Subject: Bearing block for our 20 mm rail

We build linear axes for small machine tools. We need a bearing block that carries the moving table along a profiled steel rail, four blocks to a table, 100,000 blocks a year.

The rail is 20 mm wide and 17.5 mm high. Its head has upright sides 1.6 mm high, centred 13.9 mm above the foot, with 45° flanks above and below. The waist is 13.4 mm wide from 7.3 to 9.8 mm above the foot; below that the rail widens again at 45°. We will grind the head's running faces to your drawing.

The table face lies 30 mm above the rail's foot and the block is 44 mm wide, both within 0.1 mm. One side butts against a shoulder in the table, 12 mm out from the rail's side. Four M5 screws, 32 mm apart across and 36 mm along, enter 6 mm. Keep everything 4 mm clear of the bed. Length may reach 80 mm without the grease nipple, and mass 0.4 kg as delivered.

Each block must stand 15 kN downward, upward or sideways, and a roll moment of 100 N m. In daily work it carries 2 kN at up to 2 m/s over strokes of up to 1 m, and should last 5,000 km. There must be no free play. Unloaded, it should push along with no more than 15 N, guards included.

Steel chips, dust and oily mist reach the rail. Our grease fittings are M6 x 0.75, on the block's centre line 5.5 mm below the table face. We need one at either end, and each must serve the whole block.

Blocks travel by parcel and wait on a shelf without a rail. Nothing may fall out, and a fitter must be able to put one on the rail without tools.

# The design

## What the loads ask of the rail's head

Plain liners fail first: at 2 kN, 2 m/s and a friction coefficient of 0.1 they make 400 W of heat. The block has to roll. Rolling elements travel half the stroke, here 500 mm, which no cage inside 80 mm can follow, so they must recirculate.

| Rolling layout | Result on this rail |
|---|---|
| Two rows in the head's sides, four-point contact | A 3.5 mm ball touching at 45° needs a track at least 2.5 mm high; the side has 1.6 mm. Loses. |
| Four rows of rollers on the flanks | Stiffer, but a slightly twisted table loads roller edges, and rollers must be kept from skewing in the turns. Loses. |
| Four rows of balls on the flanks, 45° contact | Two rows share any downward, upward or sideways load. Chosen. |

The ball centres lie 9.5 mm from the middle and 3.2 mm above and below the head's middle. The drawing for grinding the rail's four tracks, with tolerances and hardness, is still to be made.

- **15 kN:** 15 / (2 sin 45°) = 10.6 kN on each of two rows.
- **100 N m roll:** the contact lines lie 2 x (9.5 - 3.2) / √2 = 8.9 mm apart, so each of two rows takes 11.2 kN. This case governs.

Thirteen 3.5 mm balls to a row, in grooves of 1.82 mm radius, carry an estimated 14.8 kN. That is 21 kN on the block, or 132 N m. Fifteen 3 mm balls would keep about 85% of it (15 x 3² against 13 x 3.5²) and leave little margin on roll.

For life, the block needs a dynamic rating of 2 x (5,000 / 50)^(1/3) = 9.3 kN. The estimate is 13.8 kN. Preload adds to the 2 kN and must still be worked in, at 5 microns of interference.

## Bringing the balls back

Each loop returns through a 3.8 mm bore in the leg, 7 mm outboard of the loaded row. A groove milled in from the side and covered would be simpler to cut, but would leave only the 3.3 mm of steel behind the raceway. The drilled bore keeps another 2.9 mm outside it, and lifting loads bend this leg.

The loop is 2 x 47 + 2π x 3.5 = 116 mm long. Thirty-two balls fill 112 mm. A thirty-third would leave no room to run, since balls in the turns touch across the curve.

At each end a plastic cap and two separate return guides form the turns. In one piece, the inside of the turn could not leave a mould. The passage reaches 5.4 mm into the cap, so 8 mm of cap leaves 2.6 mm behind it. A scoop, 0.3 mm off the rail's track, lifts each ball out. The last 5 mm of each raceway fall away by 0.025 mm, so a ball takes its load by degrees.

## A body that must not spread

The body is an inverted U, 47 mm long, with a bridge 9.2 mm thick between the table pads. Under 15 kN of lift each leg is pushed outward by 7.5 kN, 14.1 mm below the bridge's middle, while the table screw pulls 6.5 mm outboard of the balls. That is 7.5 x 20.6 = 155 N m on a 47 x 9.2 mm section, about 250 MPa with the direct pull, ignoring the table's help. The notch at the channel's 0.5 mm corners comes on top, so the peak stress there must be worked out before release, and the load test must show that the quenched core stands it.

Free play is removed by choosing balls in 1 micron steps for 1 to 5 microns of interference. There is no adjuster.

## Keeping the balls in without a rail

Plastic retainers run beside the rows. Between each retainer's edge and the steel land is a slit of 3.22 mm, which a 3.5 mm ball cannot pass unforced.

For transit, a dummy rail backs the balls. A 64 mm stub of steel rail would do, but weighs about 0.15 kg and would take the delivery to some 0.47 kg. A plastic one weighs a few grams. The end lips hold it in; the fitter butts it against the steel rail and slides the block across.

## Chips, dust and the bed

A stainless scraper with 0.3 mm clearance meets the chips. Behind its raised rim a rubber lip presses on the rail by 0.25 mm. A groove behind the lip leaves 1.6 mm of it free to bend, which keeps the drag low. Rubber strips close the long gaps underneath.

Their screws decide the bed clearance. A standard M2 pan head, 1.6 mm high, would reach down to 3.6 mm above the bed. Heads of 0.6 mm stop at 4.6 mm, level with the legs.

## One port for four loops

Grease enters either cap and follows a groove in its inner face to both legs. It then runs down the back of each return guide to midway between the rows, where two equal branches feed the turning balls. A ridge 0.03 mm high, squashed by two M2.5 screws beside the port, seals the groove.

## Pieces at 100,000 blocks a year

| Piece | Material | Process and what it asks |
|---|---|---|
| Body | Steel 20MnCr5 | Drop forged, milled, carburised at the raceways, ground; one section throughout |
| End cap | Acetal | Injection moulded; recesses open along the rail, thick places cored |
| Return guide | Acetal | Injection moulded; parted at its flat back |
| Upper, lower retainers | Acetal | Injection moulded; gated at one end, with room for the stub |
| Seal plate | Steel DC01 | Stamped, phosphated for the rubber |
| End seal, bottom lip | NBR | Moulded onto their steel |
| Scraper | Stainless 304 | Stamped and embossed; sloped walls |
| Bottom strip | Stainless 304 | Stamped |
| Port plug | Steel C10C | Cold headed, thread rolled |
| Dummy rail | PP | Injection moulded |

A body milled from bar would turn about 20 of 52 cm³ into chips, so it is forged.

Bought: 128 balls, four M2 x 14 end screws, four M2.5 x 6 cap screws, six low-head M2 x 3 screws and a 45° grease nipple.

## Closing the loops

1. Screw the upper retainer under the bridge, then the lower retainers and bottom seals.
2. Lay greased balls in each cap's turns and press the guides in over them.
3. Screw on the far cap, stand the block on it and insert the dummy rail.
4. Fill raceways and return bores; close with the near cap.
5. Add end seals and scrapers, centre them on a rail, and tighten.
6. Fit nipple and plug, grease, and slide the block back onto the dummy rail.

## Check against the brief

| Target | Verdict |
|---|---|
| 30 high, 44 wide, within 0.1 mm; shoulder at 12 mm | Met as drawn; ground faces, to be gauged |
| M5 on 32 x 36, entering 6 mm | Met: 7 mm of thread |
| 4 mm above the bed | Met: 4.6 mm |
| 80 mm long | Met: 71.4 mm over scraper rim and plug |
| 0.4 kg | Met: 0.32 kg with dummy rail |
| 15 kN; 100 N m | To be tested; ball rows estimated at 21 kN and 132 N m. Body's corners to be worked out. Against side load away from the shoulder, four M5 screws of class 8.8 grip only about 4 kN (4 x 7 kN x 0.15), so the table needs a clamp opposite the shoulder |
| 5,000 km at 2 kN | To be tested; estimated rating 13.8 kN against the 9.3 kN needed before preload |
| 2 m/s; 1 m strokes | Speed to be tested; the loops set no limit to stroke |
| No free play | By ball grading; to be tested on each block |
| Push force 15 N | To be tested; 2 to 10 N expected, but drag from preload and lips is yet to be summed |
| Chips, dust, mist | To be tested |
| Grease port at either end | Position met: 30 - 24.5 = 5.5 mm below the table face; even feed to be tested |
| Nothing falls out; no tools | Slits and dummy rail are to provide it; drop test to come; open with the dummy rail out |

Weak spots; the first stays open, the rest I accept:

- With the dummy rail out, an estimated 8 N pushes a ball past a lower retainer's edge, so a knock may lose one. The slit must be narrowed, or you must be asked whether the dummy rail is guard enough.
- The close contact lines limit roll; much beyond 130 N m needs another rail head.
- The bottom screws hold by only 1.7 mm of thread and need a light, controlled torque.
- The end lip, about 0.85 mm thick, is near the least that moulds reliably.
- A pitted block is replaced whole.

design.py (build123d, millimetres) builds the pieces and their assembly, and ends with product, the parts list, where each made piece names the folder of its shop programs. Its other words: bodies: what moves as one, the first standing still; joins: how the copies of a body hold; joints: a tree, each at 0 in the pose drawn; order: each copy with the way it comes from, and how far; show: about six seconds of the product at work; stands: false if it is held, hung or bolted down; mounted: what a wall, door or bench holds; comes_out: pulls right out; part_of: the larger machine; yearly: how many are made in a year; spec: the ratings, loads, sizes and flows of such a product.

FILE: design.py
"""Linear guide carriage block, size 20: four ball loops, shipped on its dummy rail."""
import math

from build123d import *

# Widths named _X are from the middle; heights named _Z are from the rail's foot.

# The rail that the block runs on: rail 20, all flanks at 45 degrees
RAIL_X, RAIL_TOP_Z, RAIL_CHAMFER = 10, 17.5, 2.8
WAIST_X, WAIST_LOW_Z = 6.7, 7.3
HEAD_Z = 13.9  # middle of the rail's head, midway between the ball rows
RAIL_GAP, LAND_GAP = 0.3, 0.15  # from the rail to caps, retainers and scrapers; to the body's lands

# Four loops of 32 balls: 13 in the raceway, 13 in the return bore and 3 in each turn
BALL_D, BALL_PITCH, ROW_BALLS = 3.5, 3.6, 13  # graded for 1 to 5 microns of preload; drawn just touching
ROW_X, ROW_RISE = 9.5, 3.2
TURN_R, TURN_STEP = 3.5, 61  # centre line of a turn; degrees between its three balls
RACE_R, CONTACT_ANGLE = 0.52 * BALL_D, 45
CROWN, CROWN_L = 0.025, 5  # a raceway falls away at each end, so that a ball takes its load by degrees
PASSAGE_D, MOUTH_D = 3.8, 4.1
STATIC_RATING = 21000  # N, carried by two rows; the dynamic rating is 13800 N
TURN_X, RETURN_X = ROW_X + TURN_R, ROW_X + 2 * TURN_R

# Body: square block 20, 44 wide, 30 high on the rail, four M5 on 32 x 36
BODY_X, BODY_TOP_Z, BODY_LOW_Z = 22, 30, 4.6
BODY_L = 47
LEG_X, LEG_CHAMFER = 21.3, 1.6
BAND_Z, MARK_Z, MARK_W, MARK_DEEP = 22, 26, 0.8, 0.3  # side bands; a groove marks the datum side
PAD_X, PAD_H, EDGE_CHAMFER = 10, 0.6, 0.5  # table pads
BRIDGE_Z, WALL_X, ROOT_R = 20.2, 9.7, 0.5  # the channel
LAND_X = RAIL_X + LAND_GAP
MOUNT_ACROSS, MOUNT_ALONG = 32, 36
MOUNT_TAP = {"d": 5, "deep": 7, "drill": 4.2, "drill_deep": 8.4}
END_TAP = {"d": 2, "deep": 5.5, "drill": 1.6, "drill_deep": 6.7}
CAP_TAP = {"d": 2.5, "deep": 4.5, "drill": 2.05, "drill_deep": 5.8}
BOTTOM_TAP = {"d": 2, "deep": 2.4, "drill": 1.6, "drill_deep": 3.1}
TAP_CHAMFER, DRILL_POINT = 0.1, 140
BOSS_X, BOSS_Z, BOSS_D, BOSS_H, BOSS_DEEP, BOSS_PLAY = 13, 26, 3, 1.5, 2, 0.1  # locate the caps
LEAD_IN = 0.2  # chamfer on pegs, bosses and the plug's tip
GATE_ROOM = 0.6  # before the gate of a guide or retainer, for the stub that it leaves

# End cap and return guide; the far end is built like the near one
END_X, END_TOP_Z, END_CORNER = 21.25, 29.3, 1
CAP_T, CAP_LOW_Z, DRAFT = 8, 4.8, 0.5
# Two sunk screws beside the port clamp each cap's grease groove to the body
CAP_SCREW_X, CAP_SCREW_Z, CAP_SCREW_HOLE, CAP_FLOOR = 9, 24.6, 2.7, 2.3
# Pockets that core out the cap behind the seal plate: x, z, width, height, depth
CAP_POCKETS = [(12.6, CAP_SCREW_Z, 14.4, 6.2, CAP_T - CAP_FLOOR), (5.2, 19.7, 5, 1.5, 4.5), (18.6, 18.2, 2.4, 3.6, 3),
               (18.6, 10.4, 2.4, 2.4, 3), (18.6, 7.3, 2.4, 1.6, CAP_T - CAP_FLOOR), (14.2, 7.4, 4.2, 1.6, 3.4)]
POCKET_R, MOULD_R = 0.7, 0.4  # pocket corners; inside corners of the mouldings
SCREW_X, SCREW_HOLE = 19, 2.4
PIN_X, PIN_Z, PIN_D, PIN_HOLE = 14.8, 18.1, 1.9, 2.2  # carry seal and scraper, with play to set them on the rail
PORT_Z, PORT_D, PORT_PITCH, PORT_HOLE = 24.5, 6, 0.75, 6.4  # grease port M6x0.75
GREASE_Z, GREASE_W, GREASE_DEEP = 21.8, 1.4, 0.7
BRANCH_X, BRANCH_W, BRANCH_DEEP = 2.2, 1, 0.6  # the fork in a guide's back that feeds both turns alike
RIDGE_W, RIDGE_H = 0.1, 0.03  # round the grease groove; drawn as moulded, before the cap screws squash it
GUIDE_L, GUIDE_PLAY = 12, 0.1
GUIDE_GATE_X, GATE_NOTCH_W, GATE_NOTCH_DEEP = 2.3, 1.6, 1.1  # notches at a seat's ends take the guide's gate
PEG_D, PEG_L, PEG_SOCKET = 1.28, 1.5, 1.2  # a guide's peg presses into the cap

# End seal and scraper
PLATE_T, PLATE_GAP = 1, 0.6  # the steel behind the rubber
LIP_H, LIP_SQUEEZE = 2.4, 0.25  # plate to wiping edge; how far the rail bends each lip
LIP_ROOT, LIP_TIP = 1.2, 0.6  # from the rail to the lip's back
RELIEF_W, RELIEF_FLOOR = 1, 0.8  # a groove behind the lip leaves it free to bend
SCRAPER_T, SCRAPER_LOW_Z = 0.5, 5
EMBOSS, EMBOSS_SLOPE, EMBOSS_R = 1.3, 25, 0.3
RIM_W, RIM_WAIST_R = 2.25, 0.6  # the raised rim; its width is from the rail to its foot
SCREW_SEAT_R, PORT_SEAT_R = 2.5, 4.4

# Bottom seal; it lies so deep that its screws clear the bed as the body does
LOW_HEAD_D, LOW_HEAD_H = 3.5, 0.6
STRIP_IN_X, STRIP_OUT_X, STRIP_T = 9.75, 16, 0.5
STRIP_Z = BODY_LOW_Z + LOW_HEAD_H + STRIP_T
BEAD_L = BODY_L + 2 * CAP_T  # the rubber meets both end seals
STRIP_L = BEAD_L - 0.4
REBATE_X = 16.5
BEAD_X, BEAD_T, BEAD_TIP, BEAD_WEDGE = 10.5, 0.9, 0.3, 1.3  # the rubber on the strip
BEAD_ROOM_X, BEAD_ROOM_Z = BEAD_X + 0.4, STRIP_Z + BEAD_T + 0.1
BOTTOM_SCREW_X, BOTTOM_SCREW_Y = 13.2, 18

# Retainers: the upper one is screwed under the bridge; a lower one's flange is clamped between strip and body
RETAINER_R, RETAINER_PLAY, RETAINER_L, RETAINER_HOLE = 1.85, 0.1, BODY_L - 0.4, 2.2
UPPER_RETAINER_L = BODY_L - 2 * GATE_ROOM
TOE_X, TOE_Z = 8.8, 8.5  # inside and below this corner a cap stands back from a lower retainer's gate
TOE_DEEP = GATE_ROOM - (BODY_L - RETAINER_L) / 2
FLANGE_T = 0.8
FLANGE_Z = STRIP_Z + FLANGE_T
BRIDGE_SCREW_Y, RECESS_D, RECESS_DEEP = 15, 4.4, 1.1
RECESS_Z = RAIL_TOP_Z + RAIL_GAP + RECESS_DEEP

# Dummy rail
DUMMY_L, DUMMY_X, DUMMY_PLAY = 64, 9, 0.05
WEB_Z, WEB_T, WEB_X = 14, 1.6, 6.6
RIB_X, UPPER_RIB_W, LOWER_RIB_W = 7.6, 0.5, 0.9  # tips of the ribs behind the ball rows
WINDOW_W, WINDOW_L, WINDOW_PITCH = 8.8, 19.5, 28.5
NOTCH_W, NOTCH_DEEP = 10.4, 0.6
NOSE_L, NOSE_TAPER = 3, 0.5  # the ribs fall away in width and height toward both ends
DUMMY_OUT = (DUMMY_L + BODY_L) / 2 + CAP_T + PLATE_T + LIP_H - NOSE_L  # its travel until the end lip lets it go

# Plug, nipple and screws
PLUG_HEAD_D, PLUG_TOP_D, PLUG_HEAD_H, PLUG_RIM_H, PLUG_L = 8, 5.4, 2.8, 1, 8
PLUG_KEY, PLUG_SOCKET, PLUG_KEY_DEEP, PLUG_KEY_POINT = 4, 4.05, 1.8, 0.8
PLUG_NECK_D = 5.5  # under the head, where the rolled thread runs out
NIPPLE_AF, NIPPLE_COLLAR, NIPPLE_H, NIPPLE_KNEE, NIPPLE_LEAN = 8, 1.5, 9.5, 6, 45
END_SCREW_L, CAP_SCREW_L, BOTTOM_SCREW_L = 14, 6, 3
FLOOR_Z = BODY_LOW_Z  # off the rail, the block stands on its legs

ON_FACE = (Align.CENTER, Align.CENTER, Align.MIN)


def pair(x, z):
    return [(-x, z), (x, z)]


def rows(x, rise=ROW_RISE):
    return pair(x, HEAD_Z + rise) + pair(x, HEAD_Z - rise)


def symmetric(half):
    """A closed outline from its right half, given from the bottom upward."""
    return half + [(-x, z) for x, z in reversed(half)]


def flared(r, length, flare, run):
    """Radius and y along a ball groove that widens by flare over the last run of each end."""
    return [(r + flare, -length / 2), (r, run - length / 2), (r, length / 2 - run), (r + flare, length / 2)]


# A raceway's centre lies off the ball's, so that they touch at the contact angle.
RACE_SHIFT = Vector(RACE_R - BALL_D / 2, 0).rotate(Axis.Z, CONTACT_ANGLE)
RACES = rows(ROW_X - RACE_SHIFT.X, ROW_RISE - RACE_SHIFT.Y)
RACE_PROFILE = flared(RACE_R, BODY_L, CROWN, CROWN_L)
MOUNTS = pair(MOUNT_ACROSS / 2, -MOUNT_ALONG / 2) + pair(MOUNT_ACROSS / 2, MOUNT_ALONG / 2)
BOTTOM_SCREWS = pair(BOTTOM_SCREW_X, -BOTTOM_SCREW_Y) + pair(BOTTOM_SCREW_X, BOTTOM_SCREW_Y)
BRIDGE_SCREWS = [(0, -BRIDGE_SCREW_Y), (0, BRIDGE_SCREW_Y)]
END_SCREWS = pair(SCREW_X, HEAD_Z)
CAP_SCREWS = pair(CAP_SCREW_X, CAP_SCREW_Z)
BOSSES = pair(BOSS_X, BOSS_Z)
PINS = pair(PIN_X, PIN_Z)
END_HOLES = [(SCREW_HOLE, END_SCREWS), (PIN_HOLE, PINS), (PORT_HOLE, [(0, PORT_Z)])]
SIDES = [Rot(0, 0, 0), Rot(0, 0, 180)]
ENDS = [side * Plane.XZ.offset(BODY_L / 2).location for side in SIDES]  # near, far; z points outward
SEAT_LEVEL = CAP_T + PLATE_T + SCRAPER_T  # from the body's end to where the heads bear


def rail_section(gap, grooved=False):
    """The rail's section, grown by gap."""
    neck = RAIL_X - WAIST_X
    land = RAIL_TOP_Z - RAIL_CHAMFER - HEAD_Z
    half = [(RAIL_X, -10), (RAIL_X, WAIST_LOW_Z - neck), (WAIST_X, WAIST_LOW_Z), (WAIST_X, HEAD_Z - land - neck),
            (RAIL_X, HEAD_Z - land), (RAIL_X, HEAD_Z + land), (RAIL_X - RAIL_CHAMFER, RAIL_TOP_Z)]
    with BuildSketch() as section:
        Polygon(*symmetric(half), align=None)
        offset(amount=gap, kind=Kind.INTERSECTION)
        if grooved:
            with Locations(rows(ROW_X)):
                Circle(BALL_D / 2 - gap, mode=Mode.SUBTRACT)
    return section.sketch


def end_outline(low_z):
    """The outline shared by seal plate, end seal and scraper."""
    with BuildSketch() as outline:
        with Locations((0, (END_TOP_Z + low_z) / 2)):
            RectangleRounded(2 * END_X, END_TOP_Z - low_z, END_CORNER)
    return outline.sketch


def pierced_outline(low_z, gap):
    with BuildSketch() as outline:
        add(end_outline(low_z))
        add(rail_section(gap), mode=Mode.SUBTRACT)
        for d, places in END_HOLES:
            with Locations(places):
                Circle(d / 2, mode=Mode.SUBTRACT)
    return outline.sketch


def seats(grow):
    """The floors of the scraper's three sunk seats, each open to the nearest edge."""
    run = 20
    with BuildSketch() as floors:
        with Locations(pair(SCREW_X + run / 2, HEAD_Z)):
            SlotCenterToCenter(run, 2 * (SCREW_SEAT_R + grow))
        with Locations((0, PORT_Z + run / 2)):
            SlotCenterToCenter(run, 2 * (PORT_SEAT_R + grow), rotation=90)
    return floors.sketch


def blind_hole(d, deep, drill=None, drill_deep=None):
    """A chamfered hole down from z = 0 that ends in the drill's point; tapped, if a core drill is given."""
    wall = [(d / 2 + TAP_CHAMFER, 0), (d / 2, -TAP_CHAMFER), (d / 2, -deep)]
    if drill:
        wall += [(drill / 2, -deep), (drill / 2, -drill_deep)]
    r, floor = wall[-1]
    with BuildPart() as hole:
        with BuildSketch(Plane.XZ):
            Polygon((0, 0), *wall, (0, floor - r / math.tan(math.radians(DRILL_POINT / 2))), align=None)
        revolve(axis=Axis.Z)
    return hole.part


def ball_groove(profile):
    with BuildPart() as groove:
        with BuildSketch():
            Polygon((0, profile[0][1]), *profile, (0, profile[-1][1]), align=None)
        revolve(axis=Axis.Y)
    return groove.part


def make_body():
    with BuildPart() as body:
        with BuildSketch(Plane.XZ) as section:
            Polygon(*symmetric([(LEG_X - LEG_CHAMFER, BODY_LOW_Z), (BODY_X, BODY_LOW_Z + LEG_CHAMFER + BODY_X - LEG_X),
                                (BODY_X, BODY_TOP_Z - EDGE_CHAMFER), (BODY_X - EDGE_CHAMFER, BODY_TOP_Z)]), align=None)
            for x, z in (WALL_X, BRIDGE_Z), (REBATE_X, FLANGE_Z):  # channel and rebates
                RectangleRounded(2 * x, 2 * z, ROOT_R, mode=Mode.SUBTRACT)
            chamfer(section.vertices().sort_by_distance((0, FLANGE_Z))[:2], LEG_CHAMFER)
            with Locations(pair(LEG_X + 1, 0)):  # reliefs below the side bands
                RectangleRounded(2, 2 * BAND_Z, ROOT_R, mode=Mode.SUBTRACT)
            with Locations((0, BODY_TOP_Z - PAD_H + 1)):  # relief between the table pads
                RectangleRounded(2 * PAD_X, 2, ROOT_R, mode=Mode.SUBTRACT)
            with Locations((BODY_X, MARK_Z)):
                Rectangle(2 * MARK_DEEP, MARK_W, mode=Mode.SUBTRACT)
            with Locations((0, HEAD_Z)):  # the lands clear the rail's head
                Rectangle(2 * LAND_X, 2 * ROW_RISE, mode=Mode.SUBTRACT)
            with Locations(rows(RETURN_X)):
                Circle(PASSAGE_D / 2, mode=Mode.SUBTRACT)
        extrude(amount=BODY_L / 2, both=True)
        with Locations([(x, 0, z) for x, z in RACES]):
            add(ball_groove(RACE_PROFILE), mode=Mode.SUBTRACT)
        with Locations(ENDS):
            with Locations(RACES + rows(RETURN_X)):  # chamfers ease the balls in
                Cone(0, MOUTH_D / 2, MOUTH_D / 2, align=(Align.CENTER, Align.CENTER, Align.MAX), mode=Mode.SUBTRACT)
            with Locations(END_SCREWS):
                add(blind_hole(**END_TAP), mode=Mode.SUBTRACT)
            with Locations(CAP_SCREWS):
                add(blind_hole(**CAP_TAP), mode=Mode.SUBTRACT)
            with Locations(BOSSES):
                add(blind_hole(BOSS_D, BOSS_DEEP), mode=Mode.SUBTRACT)
        with Locations((0, 0, BODY_TOP_Z)), Locations(MOUNTS):
            add(blind_hole(**MOUNT_TAP), mode=Mode.SUBTRACT)
        for z, places in (FLANGE_Z, BOTTOM_SCREWS), (BRIDGE_Z, BRIDGE_SCREWS):
            with Locations(Pos(0, 0, z) * Rot(180, 0, 0)), Locations(places):
                add(blind_hole(**BOTTOM_TAP), mode=Mode.SUBTRACT)
    return body.part


def turns():
    """The two ball passages round one return guide, whose axis is y."""
    with BuildPart() as passages:
        with BuildSketch():
            with Locations((TURN_R, -ROW_RISE), (TURN_R, ROW_RISE)):
                Circle(PASSAGE_D / 2)
        revolve(axis=Axis.Y, revolution_arc=-180)
    return passages.part


def cap_blank():
    """The cored cap, with a plain inner face."""
    half = [(BEAD_ROOM_X, BEAD_ROOM_Z), (BEAD_ROOM_X, STRIP_Z), (REBATE_X, STRIP_Z), (REBATE_X, CAP_LOW_Z),
            (END_X - LEG_CHAMFER, CAP_LOW_Z), (END_X, CAP_LOW_Z + LEG_CHAMFER), (END_X, END_TOP_Z)]
    with BuildPart() as blank:
        with BuildSketch() as outline:
            Polygon(*symmetric(half), align=None)
            fillet(outline.vertices().group_by(Axis.Y)[-1], END_CORNER)
            add(rail_section(RAIL_GAP, grooved=True), mode=Mode.SUBTRACT)  # leaves a scoop in each rail groove
        extrude(amount=CAP_T, taper=DRAFT)
        for x, z, width, height, deep in CAP_POCKETS:
            with BuildSketch(Plane.XY.offset(CAP_T)):
                with Locations(pair(x, z)):
                    RectangleRounded(width, height, POCKET_R)
            extrude(amount=-deep, taper=2 * DRAFT, mode=Mode.SUBTRACT)
            fillet(blank.edges(Select.LAST).group_by(Axis.Z)[0], MOULD_R)
    return blank.part


def make_end_cap():
    """Its inner face lies on z = 0."""
    guides = pair(TURN_X, HEAD_Z)
    with BuildPart() as cap:
        add(cap_blank())
        with BuildSketch() as groove:  # leads grease from the port to both guides
            with Locations((0, GREASE_Z)):
                SlotCenterToCenter(2 * TURN_X, GREASE_W)
            with Locations(pair(TURN_X, GREASE_Z)):
                Rectangle(GREASE_W, GREASE_Z - HEAD_Z - ROW_RISE, align=(Align.CENTER, Align.MAX))
        with BuildSketch():  # sealing ridge
            add(groove.sketch)
            with Locations((0, PORT_Z)):
                Circle(PORT_D / 2)
            offset(amount=RIDGE_W)
        extrude(amount=-RIDGE_H)
        extrude(groove.sketch, amount=GREASE_DEEP, both=True, mode=Mode.SUBTRACT)
        with Locations(guides):  # guide seats and outer turns
            Cylinder(TURN_R, GUIDE_L, rotation=(90, 0, 0), mode=Mode.SUBTRACT)
            add(turns(), mode=Mode.SUBTRACT)
            Cylinder(PEG_SOCKET / 2, TURN_R + PEG_L + 0.3, align=ON_FACE, mode=Mode.SUBTRACT)
        with Locations(pair(TURN_X + GUIDE_GATE_X, HEAD_Z)):  # room for the gates of guides and lower retainers
            Box(GATE_NOTCH_W, GUIDE_L + 2 * (GATE_ROOM - GUIDE_PLAY), 2 * GATE_NOTCH_DEEP, mode=Mode.SUBTRACT)
        Box(2 * TOE_X, 2 * TOE_Z, 2 * TOE_DEEP, mode=Mode.SUBTRACT)
        for d, places in (PORT_D, [(0, PORT_Z)]), (SCREW_HOLE, END_SCREWS), (CAP_SCREW_HOLE, CAP_SCREWS):
            with Locations(places):
                Hole(d / 2)
        with Locations(BOSSES):
            Cylinder((BOSS_D - BOSS_PLAY) / 2, 2 * BOSS_H)
        with Locations((0, 0, CAP_T)), Locations(PINS):
            Cylinder(PIN_D / 2, PLATE_T + EMBOSS + SCRAPER_T, align=ON_FACE)
        levels = cap.edges().group_by(Axis.Z)
        chamfer(levels[0] + levels[-1], LEAD_IN)
    return cap.part


def guide_grooves():
    """Grease runs down a guide's back to midway between the rows, then aside and equally far to each turn."""
    with BuildPart() as grooves:
        Cylinder(GREASE_W / 2, GUIDE_L - 2 * GUIDE_PLAY, rotation=(90, 0, 0))
        with BuildSketch():
            Rectangle(BRANCH_X, GREASE_W, align=(Align.MIN, Align.CENTER))
            with Locations((BRANCH_X, 0)):
                Rectangle(BRANCH_W, 2 * ROW_RISE)
        extrude(amount=BRANCH_DEEP, both=True)
    return grooves.part


def make_return_guide():
    """The inner side of two turns; pressed into the cap, with its back flush on the body's end"""
    with BuildPart() as guide:
        Cylinder(TURN_R, GUIDE_L - 2 * GUIDE_PLAY, rotation=(90, 0, 0))
        split(bisect_by=Plane.XY)
        add(turns(), mode=Mode.SUBTRACT)
        with BuildSketch():
            with Locations((-TURN_X, -HEAD_Z)):
                add(rail_section(RAIL_GAP))
        extrude(amount=TURN_R, mode=Mode.SUBTRACT)
        Cylinder(PEG_D / 2, TURN_R + PEG_L, align=ON_FACE)
        chamfer(guide.edges().group_by(Axis.Z)[-1], LEAD_IN)
        add(guide_grooves(), mode=Mode.SUBTRACT)
    return guide.part


def retainer(outline, screws, length=RETAINER_L):
    """A bar between the caps; with the body's land its edge leaves a slit narrower than a ball"""
    with BuildPart() as bar:
        with BuildSketch(Plane.XZ):
            Polygon(*outline, align=None)
            add(rail_section(RAIL_GAP), mode=Mode.SUBTRACT)
            with Locations(rows(ROW_X)):
                Circle(RETAINER_R, mode=Mode.SUBTRACT)
        extrude(amount=length / 2, both=True)
        with Locations(screws):
            Hole(RETAINER_HOLE / 2)
    return bar.part


def make_upper_retainer():
    x = WALL_X - RETAINER_PLAY
    half = [(x, HEAD_Z + ROW_RISE), (x, BRIDGE_Z - ROOT_R), (x - ROOT_R, BRIDGE_Z)]
    with BuildPart() as upper:
        add(retainer(symmetric(half), BRIDGE_SCREWS, UPPER_RETAINER_L))
        with BuildSketch(Plane.XY.offset(RECESS_Z)):  # the outer two recesses take the screws' heads
            with Locations((0, 0), *BRIDGE_SCREWS):
                Circle(RECESS_D / 2)
        extrude(amount=-RECESS_DEEP, mode=Mode.SUBTRACT)
    return upper.part


def make_lower_retainer():
    """Its back lies on the channel's wall and its flange on the rebate's floor; its neck spans the bottom lip."""
    top, neck, rise = HEAD_Z - ROW_RISE, LEG_CHAMFER - RETAINER_PLAY, BEAD_ROOM_Z - STRIP_Z
    return retainer([(WAIST_X, BEAD_ROOM_Z), (BEAD_ROOM_X - rise, BEAD_ROOM_Z), (BEAD_ROOM_X, STRIP_Z),
                     (STRIP_OUT_X, STRIP_Z), (STRIP_OUT_X, FLANGE_Z), (WALL_X + neck, FLANGE_Z),
                     (WALL_X, FLANGE_Z + neck), (WALL_X, top), (WAIST_X, top)], BOTTOM_SCREWS)


def make_seal_plate():
    with BuildPart() as plate:
        extrude(pierced_outline(CAP_LOW_Z, PLATE_GAP), amount=PLATE_T)
    return plate.part


def rail_taper(*levels):
    """A loft through the rail's section at each (height, gap)."""
    with BuildPart() as taper:
        for height, gap in levels:
            with BuildSketch(Plane.XY.offset(height)):
                add(rail_section(gap, grooved=True))
        loft(ruled=True)
    return taper.part


def lip_opening():
    """It narrows from the seal plate to the wiping edge, which is a little smaller than the rail."""
    return rail_taper((0, PLATE_GAP), (LIP_H, -LIP_SQUEEZE))


def bottom_lip_section():
    """The slope of the rail's foot bends its tip upward."""
    top, edge = STRIP_Z + BEAD_T, STRIP_Z + BEAD_TIP
    tip_x = WAIST_X + WAIST_LOW_Z - STRIP_Z - LIP_SQUEEZE * math.sqrt(2)
    with BuildSketch() as section:
        Polygon((tip_x, STRIP_Z), (BEAD_X, STRIP_Z), (BEAD_X, edge), (BEAD_X - BEAD_T + BEAD_TIP, top),
                (tip_x + BEAD_WEDGE, top), (tip_x, edge), align=None)
    return section.sketch


def make_end_seal():
    """Vulcanised onto the seal plate at z = 0; the lip leans outward into the scraper's rim."""
    with BuildPart() as seal:
        extrude(end_outline(CAP_LOW_Z), amount=LIP_H)
        add(rail_taper((RELIEF_FLOOR, LIP_ROOT), (LIP_H, LIP_TIP)), mode=Mode.INTERSECT)
        with BuildSketch() as facing:
            add(end_outline(CAP_LOW_Z))
            add(seats(EMBOSS), mode=Mode.SUBTRACT)
            with Locations(PINS):
                Circle(PIN_HOLE / 2, mode=Mode.SUBTRACT)
        extrude(amount=RELIEF_FLOOR)
        with BuildSketch():
            add(facing.sketch)
            add(rail_section(LIP_ROOT + RELIEF_W), mode=Mode.SUBTRACT)
        extrude(amount=EMBOSS)
        add(lip_opening(), mode=Mode.SUBTRACT)
        with BuildSketch(Plane.XY.offset(-PLATE_T)):  # two fins carry the bottom lips on to the wiping edge
            add(bottom_lip_section())
            add(rail_section(PLATE_GAP), mode=Mode.INTERSECT)
            mirror(about=Plane.YZ)
        extrude(amount=PLATE_T + LIP_H)
    return seal.part


def scraper_form(depth):
    """All that lies behind the scraper's face (depth 0) or behind its back (depth SCRAPER_T)."""
    slope = math.radians(EMBOSS_SLOPE)
    run, shift = EMBOSS * math.tan(slope), depth * math.tan((math.pi / 2 - slope) / 2)
    floor = Plane.XY.offset(SCRAPER_T - depth)
    crest_r, root_r = EMBOSS_R + SCRAPER_T - depth, EMBOSS_R + depth
    with BuildPart() as rim:
        with BuildSketch(floor):
            add(rail_section(0))
            offset(amount=RIM_W + run + RIM_WAIST_R)
            offset(amount=-RIM_WAIST_R - shift)
        extrude(amount=2 * EMBOSS)
        draft(rim.faces().group_by(Axis.Z)[1], floor, EMBOSS_SLOPE)
        fillet(rim.edges().group_by(Axis.Z)[-1], crest_r)
    with BuildPart() as field:
        with BuildSketch(floor.offset(EMBOSS)):
            Rectangle(120, 120)
        extrude(amount=-8)
        with BuildSketch(floor):
            add(seats(shift))
        extrude(amount=EMBOSS, mode=Mode.SUBTRACT)
        draft(field.faces().group_by(Axis.Z)[-2], floor, EMBOSS_SLOPE)
        fillet(field.faces().group_by(Axis.Z)[-3].edges(), root_r + 0.1)
        fillet(field.faces().sort_by(Axis.Z)[-1].inner_wires().edges(), crest_r)
    with BuildPart() as form:
        add([field.part, rim.part])
        fillet(new_edges(field.part, rim.part, combined=form.part), root_r)
    return form.part


def make_scraper():
    """The backs of its seats lie on z = 0."""
    with BuildPart() as scraper:
        extrude(pierced_outline(SCRAPER_LOW_Z, RAIL_GAP), amount=3 * EMBOSS)
        add(scraper_form(0), mode=Mode.INTERSECT)
        add(scraper_form(SCRAPER_T), mode=Mode.SUBTRACT)
    return scraper.part


def make_bottom_strip():
    with BuildPart() as strip:
        with BuildSketch(Plane.XY.offset(STRIP_Z)):
            with Locations(((STRIP_IN_X + STRIP_OUT_X) / 2, 0)):
                RectangleRounded(STRIP_OUT_X - STRIP_IN_X, STRIP_L, STRIP_T)
            with Locations(BOTTOM_SCREWS):
                Circle(SCREW_HOLE / 2, mode=Mode.SUBTRACT)
        extrude(amount=-STRIP_T)
    return strip.part


def make_bottom_lip():
    with BuildPart() as lip:
        with BuildSketch(Plane.XZ):
            add(bottom_lip_section())
        extrude(amount=BEAD_L / 2, both=True)
    return lip.part


def make_dummy_rail():
    """The four ball rows are filled against it, and the end lips keep it in until the steel rail pushes it out."""
    top, low, flank = HEAD_Z + ROW_RISE, HEAD_Z - ROW_RISE, DUMMY_X - RIB_X
    end, nose = DUMMY_L / 2, DUMMY_L / 2 - NOSE_L
    half = [(WEB_X, WEB_Z), (RIB_X - LOWER_RIB_W, low), (RIB_X, low), (DUMMY_X, low + flank), (DUMMY_X, top - flank),
            (RIB_X, top), (RIB_X - UPPER_RIB_W, top), (WEB_X, WEB_Z + WEB_T)]
    with BuildPart() as dummy:
        with BuildSketch(Plane.XZ) as section:
            Polygon(*symmetric(half), align=None)
            fillet(section.vertices().sort_by(lambda corner: abs(corner.X))[:4], MOULD_R)
        extrude(amount=DUMMY_L / 2, both=True)
        with BuildSketch(Plane.YZ):
            Polygon(*symmetric([(nose, low), (end, low + NOSE_TAPER), (end, top - NOSE_TAPER), (nose, top)]), align=None)
        extrude(amount=DUMMY_X, both=True, mode=Mode.INTERSECT)
        with Locations([(x, 0, z) for x, z in rows(ROW_X)]):
            add(ball_groove(flared(BALL_D / 2 + DUMMY_PLAY, DUMMY_L, NOSE_TAPER, NOSE_L)), mode=Mode.SUBTRACT)
        with BuildSketch(Plane.XY.offset(WEB_Z)):
            with GridLocations(0, WINDOW_PITCH, 1, 2):
                RectangleRounded(WINDOW_W, WINDOW_L, MOULD_R)
            with GridLocations(0, DUMMY_L, 1, 2):
                Rectangle(NOTCH_W, 2 * NOTCH_DEEP)
        extrude(amount=WEB_T, mode=Mode.SUBTRACT)
    return dummy.part


def plug_profile():
    """Half the section of the headed plug, with the socket's cone; the head bears on height 0."""
    r, key_r, key_floor = PLUG_NECK_D / 2, PLUG_KEY / 2, PLUG_HEAD_H - PLUG_KEY_DEEP
    rim, crown = (PLUG_HEAD_D / 2, PLUG_RIM_H), (PLUG_TOP_D / 2, PLUG_HEAD_H)
    with BuildSketch() as profile:
        with BuildLine():
            Polyline(crown, (key_r, PLUG_HEAD_H), (key_r, key_floor), (0, key_floor - PLUG_KEY_POINT),
                     (0, -PLUG_L), (r, -PLUG_L), (r, 0), (rim[0], 0), rim)
            RadiusArc(rim, crown, -rim[0])
        make_face()
    return profile.sketch


def make_port_plug():
    with BuildPart() as plug:
        with BuildSketch(Plane.XY.offset(-PLUG_L)):
            Circle(PORT_D / 2)
        extrude(amount=PLUG_L - PORT_PITCH)
        chamfer(plug.edges().group_by(Axis.Z)[0], LEAD_IN)
        with BuildSketch(Plane.XZ):
            add(plug_profile())
        revolve(axis=Axis.Z)
        with BuildSketch(Plane.XY.offset(PLUG_HEAD_H)):
            RegularPolygon(PLUG_SOCKET / 2, 6, major_radius=False)
        extrude(amount=-PLUG_KEY_DEEP, mode=Mode.SUBTRACT)
    return plug.part


def make_grease_nipple():
    """Cone head to DIN 71412, angled; it sits in the far port"""
    with BuildPart() as head:
        with BuildSketch(Plane.XZ):
            Polygon((0, 0), (3, 0), (3, 5), (2.45, 6.4), (2.45, 7.8), (3.25, 8.8), (3.25, 9.9), (1.6, 12.5), (1, 12.5),
                    (1, 12), (0, 12), align=None)
        revolve(axis=Axis.Z)
    with BuildPart() as nipple:
        Cylinder(PORT_D / 2, PLUG_L, align=(Align.CENTER, Align.CENTER, Align.MAX))
        Cylinder(PLUG_HEAD_D / 2 - 0.1, NIPPLE_COLLAR, align=ON_FACE)
        with BuildSketch(Plane.XY.offset(NIPPLE_COLLAR)):
            RegularPolygon(NIPPLE_AF / 2, 6, major_radius=False, rotation=30)
        extrude(amount=NIPPLE_H - NIPPLE_COLLAR)
        add(Pos(0, 0, NIPPLE_KNEE) * Rot(0, NIPPLE_LEAN, 0) * head.part)
        Cylinder(1.25, 2 * PLUG_L, mode=Mode.SUBTRACT)
    return nipple.part


def pan_screw(d, length, head_d, head_h):
    """A pan head with a cross recess."""
    r, tip, floor = d / 2, d / 8, head_h - 0.6 * d
    rim, crown = (head_d / 2, 0.45 * head_h), ((head_d - head_h) / 2, head_h)
    with BuildPart() as screw:
        with BuildSketch(Plane.XZ):
            with BuildLine():
                Polyline(crown, (0, head_h), (0, -length), (r - tip, -length), (r, tip - length), (r, 0), (rim[0], 0), rim)
                RadiusArc(rim, crown, -0.75 * head_h)
            make_face()
        revolve(axis=Axis.Z)
        with BuildSketch(Plane.XZ, Plane.YZ):
            Polygon(*symmetric([(0.3 * r, floor), (1.1 * r, head_h)]), align=None)
        extrude(amount=tip, both=True, mode=Mode.SUBTRACT)
    return screw.part


def make_end_screw():
    return pan_screw(END_TAP["d"], END_SCREW_L, head_d=4, head_h=1.6)


def make_cap_screw():
    return pan_screw(CAP_TAP["d"], CAP_SCREW_L, head_d=5, head_h=2.1)


def make_bottom_screw():
    return pan_screw(BOTTOM_TAP["d"], BOTTOM_SCREW_L, LOW_HEAD_D, LOW_HEAD_H)


def make_ball():
    with BuildPart() as ball:
        Sphere(BALL_D / 2)
    return ball.part


GUIDES = [end * Pos(0, HEAD_Z) * side * Pos(TURN_X, 0) for end in ENDS for side in SIDES]
STRAIGHT_BALLS = [Pos(x, (k - (ROW_BALLS - 1) / 2) * BALL_PITCH, z)
                  for x, z in rows(ROW_X) + rows(RETURN_X) for k in range(ROW_BALLS)]
TURN_BALLS = [guide * Rot(0, k * TURN_STEP, 0) * Pos(0, rise, TURN_R)
              for guide in GUIDES for rise in (ROW_RISE, -ROW_RISE) for k in (-1, 1, 0)]


def copies(name, count, after=0):
    return [f"{name}-{after + k + 1}" for k in range(count)]


def put(names, way, travel):
    return {"put": names, "from": way, "travel": travel}


def ball_steps(balls, in_row, way, travel):
    """Each step feeds one ball to every row, the farthest first."""
    return [put(balls[k::in_row], way, travel) for k in reversed(range(in_row))]


def cap_steps(n, out):
    """Cap n takes the balls of its turns, has its guides pressed in over them, and is screwed to the body's end."""
    count = len(TURN_BALLS) // 2
    return [{"group": f"cap {n}", "steps": [
                {"put": [f"End cap-{n}"]},
                *ball_steps(copies("Ball", count, len(STRAIGHT_BALLS) + (n - 1) * count), 3, [0, -out, 0], 12),
                put(copies("Return guide", 2, 2 * (n - 1)), [0, -out, 0], 12)]},
            put([f"@cap {n}"], [0, out, 0], 15),
            put(copies("Cap screw", 2, 2 * (n - 1)), [0, out, 0], 15)]


def seal_steps(n, out):
    """End seal n and its scraper go on over the cap; a setting rail that centres them is left out"""
    way = [0, out, 0]
    return [{"group": f"end seal {n}", "steps": [{"put": [f"Seal plate-{n}"]}, put([f"End seal-{n}"], way, 6)]},
            put([f"@end seal {n}"], way, 12),
            put([f"Scraper-{n}"], way, 12),
            put(copies("End screw", 2, 2 * (n - 1)), way, 22)]


def bottom_steps(n):
    return [{"group": f"bottom seal {n}", "steps": [{"put": [f"Bottom strip-{n}"]}, put([f"Bottom lip-{n}"], [0, 0, 1], 6)]},
            put([f"Lower retainer-{n}"], [0, 0, -1], 10),
            put([f"@bottom seal {n}"], [0, 0, -1], 10),
            put(copies("Bottom screw", 4)[2 - n::2], [0, 0, -1], 10)]


def male_thread(d, pitch, length):
    return [{"male": True, "d": d, "pitch": pitch, "from": [0, 0, 0], "to": [0, 0, -length]}]


PORT_THREAD = [{"male": False, "d": PORT_D, "pitch": PORT_PITCH, "from": [0, PORT_Z, CAP_T], "to": [0, PORT_Z, 0]}]

product = {
    "name": "Linear guide carriage block, size 20",
    "yearly": 100000,
    "part_of": "linear axis of a machine",
    "stands": False,
    "mounted": ["Body-1"],
    "pieces": {
        "Body": {"folder": "body", "material": "case-hardening steel 20MnCr5", "finish": "ground steel"},
        "End cap": {"folder": "end_cap", "material": "acetal (POM)", "finish": "black plastic", "threads": PORT_THREAD},
        "Return guide": {"folder": "return_guide", "material": "acetal (POM)", "finish": "black plastic"},
        "Upper retainer": {"folder": "upper_retainer", "material": "acetal (POM)", "finish": "black plastic"},
        "Lower retainer": {"folder": "lower_retainer", "material": "acetal (POM)", "finish": "black plastic"},
        # The plate is phosphated dark grey, so that the rubber bonds
        "Seal plate": {"folder": "seal_plate", "material": "steel DC01", "finish": "blackened steel"},
        "End seal": {"folder": "end_seal", "material": "rubber NBR", "finish": "black rubber"},
        "Scraper": {"folder": "scraper", "material": "stainless steel 304", "finish": "stainless steel"},
        "Bottom strip": {"folder": "bottom_strip", "material": "stainless steel 304", "finish": "stainless steel"},
        "Bottom lip": {"folder": "bottom_lip", "material": "rubber NBR", "finish": "black rubber"},
        "Port plug": {"folder": "port_plug", "material": "cold-heading steel C10C", "finish": "blackened steel",
                      "threads": male_thread(PORT_D, PORT_PITCH, PLUG_L)},
        "Dummy rail": {"folder": "dummy_rail", "material": "PP", "finish": "black plastic"},
        "Ball": {"bought": f"BALL {BALL_D}", "material": "bearing steel 100Cr6"},
        # The screws go in with thread locker, plug and nipple with a locking sealant; neither is listed
        "End screw": {"bought": f"ISO7045 M2x{END_SCREW_L}", "finish": "blackened steel"},
        "Cap screw": {"bought": f"ISO7045 M2.5x{CAP_SCREW_L}", "finish": "blackened steel"},
        "Bottom screw": {"bought": f"low pan head screw M2x{BOTTOM_SCREW_L}, cross recess, JCIS 10-70 No. 0 type 2",
                         "material": "stainless steel 304", "finish": "stainless steel", "grams": 0.1,
                         "threads": male_thread(BOTTOM_TAP["d"], 0.4, BOTTOM_SCREW_L)},
        "Grease nipple": {"bought": "guide block grease nipple M6x0.75, 45 degrees", "material": "zinc steel",
                          "finish": "zinc steel", "grams": 6, "threads": male_thread(PORT_D, PORT_PITCH, PLUG_L)},
    },
    "bodies": {"block": ["Body-1"], "rail": ["Dummy rail-1"]},
    "joins": [
        *[[guide, f"End cap-{n}", "press"] for n in (1, 2) for guide in copies("Return guide", 2, 2 * (n - 1))],
        *[[f"End seal-{n}", f"Seal plate-{n}", "overmould"] for n in (1, 2)],
        *[[f"Bottom lip-{n}", f"Bottom strip-{n}", "overmould"] for n in (1, 2)],
    ],
    "joints": [{"name": "travel", "type": "slide", "on": "block", "moves": "rail", "at": [0, 0, HEAD_Z - FLOOR_Z],
                "axis": [0, -1, 0], "range": [-DUMMY_OUT, DUMMY_OUT], "comes_out": True}],
    # The body stands on cap 2 while it is filled; grease, which is not listed, keeps the balls in cap 1
    "order": [
        {"put": ["Body-1"]},
        put(["Upper retainer-1"], [0, 0, -1], 20),
        put(copies("Bottom screw", 2, len(BOTTOM_SCREWS)), [0, 0, -1], 20),
        *bottom_steps(1),
        *bottom_steps(2),
        *cap_steps(2, 1),
        put(["Dummy rail-1"], [0, -1, 0], 75),
        *ball_steps(copies("Ball", len(STRAIGHT_BALLS)), ROW_BALLS, [0, -1, 0], 60),
        *cap_steps(1, -1),
        *seal_steps(2, 1),
        *seal_steps(1, -1),
        put(["Grease nipple-1"], [0, 1, 0], 15),
        put(["Port plug-1"], [0, -1, 0], 15),
    ],
    "show": [{"move": {"travel": 40}, "seconds": 1.5}, {"move": {"travel": -40}, "seconds": 3},
             {"move": {"travel": 0}, "seconds": 1.5}],
    "spec": {
        "size": [2 * BODY_X, None, BODY_TOP_Z - FLOOR_Z],
        "grams": 320,
        "mates": [["Body-1", "square block 20"], ["Body-1", "square block 20 top"], ["End cap-1", "M6x0.75"],
                  ["End cap-2", "M6x0.75"]],
        # The static rating bears down on the block, and the two upper rows push back.
        "loads": [{"on": "Body-1", "newtons": round(STATIC_RATING / 2 / math.sin(math.radians(CONTACT_ANGLE))),
                   "way": [side, 0, 1], "at": [side * ROW_X, 0, HEAD_Z + ROW_RISE - FLOOR_Z]} for side in (-1, 1)],
        "flows": [{"of": "grease", "bar": 5, "in": [0, BODY_L / 2 + 1, PORT_Z - FLOOR_Z],
                   "out": [x, (BODY_L + BRANCH_DEEP) / 2, z - FLOOR_Z], "bore": 0.5} for x, z in rows(TURN_X + BRANCH_X)],
    },
}

if __name__ == "__main__":
    cap, guide, lower, ball = make_end_cap(), make_return_guide(), make_lower_retainer(), make_ball()
    plate, seal, scraper = make_seal_plate(), make_end_seal(), make_scraper()
    strip, lip = make_bottom_strip(), make_bottom_lip()
    end_screw, cap_screw, bottom_screw = make_end_screw(), make_cap_screw(), make_bottom_screw()
    screw_seats = [Pos(x, y, z) for z, places in [(STRIP_Z - STRIP_T, BOTTOM_SCREWS), (RECESS_Z, BRIDGE_SCREWS)]
                   for x, y in places]
    assembly = Compound(children=[
        Location() * make_body(),  # Body-1
        *[end * cap for end in ENDS],  # End cap
        *[end * Pos(x, z, CAP_FLOOR) * cap_screw for end in ENDS for x, z in CAP_SCREWS],  # Cap screw
        *[place * guide for place in GUIDES],  # Return guide
        Location() * make_upper_retainer(),  # Upper retainer-1
        *[side * lower for side in SIDES],  # Lower retainer
        *[place * ball for place in STRAIGHT_BALLS + TURN_BALLS],  # Ball
        *[end * Pos(0, 0, CAP_T) * plate for end in ENDS],  # Seal plate
        *[end * Pos(0, 0, CAP_T + PLATE_T) * seal for end in ENDS],  # End seal
        *[end * Pos(0, 0, CAP_T + PLATE_T) * scraper for end in ENDS],  # Scraper
        *[end * Pos(x, z, SEAT_LEVEL) * Rot(0, 0, 30) * end_screw for end in ENDS for x, z in END_SCREWS],  # End screw
        ENDS[0] * Pos(0, PORT_Z, SEAT_LEVEL) * Rot(0, 0, -5) * make_port_plug(),  # Port plug-1
        ENDS[1] * Pos(0, PORT_Z, SEAT_LEVEL) * make_grease_nipple(),  # Grease nipple-1
        *[side * strip for side in SIDES],  # Bottom strip
        *[side * lip for side in SIDES],  # Bottom lip
        *[seat * Rot(180, 0, 0) * bottom_screw for seat in screw_seats],  # Bottom screw
        Location() * make_dummy_rail(),  # Dummy rail-1
    ]).move(Pos(0, 0, -FLOOR_Z))
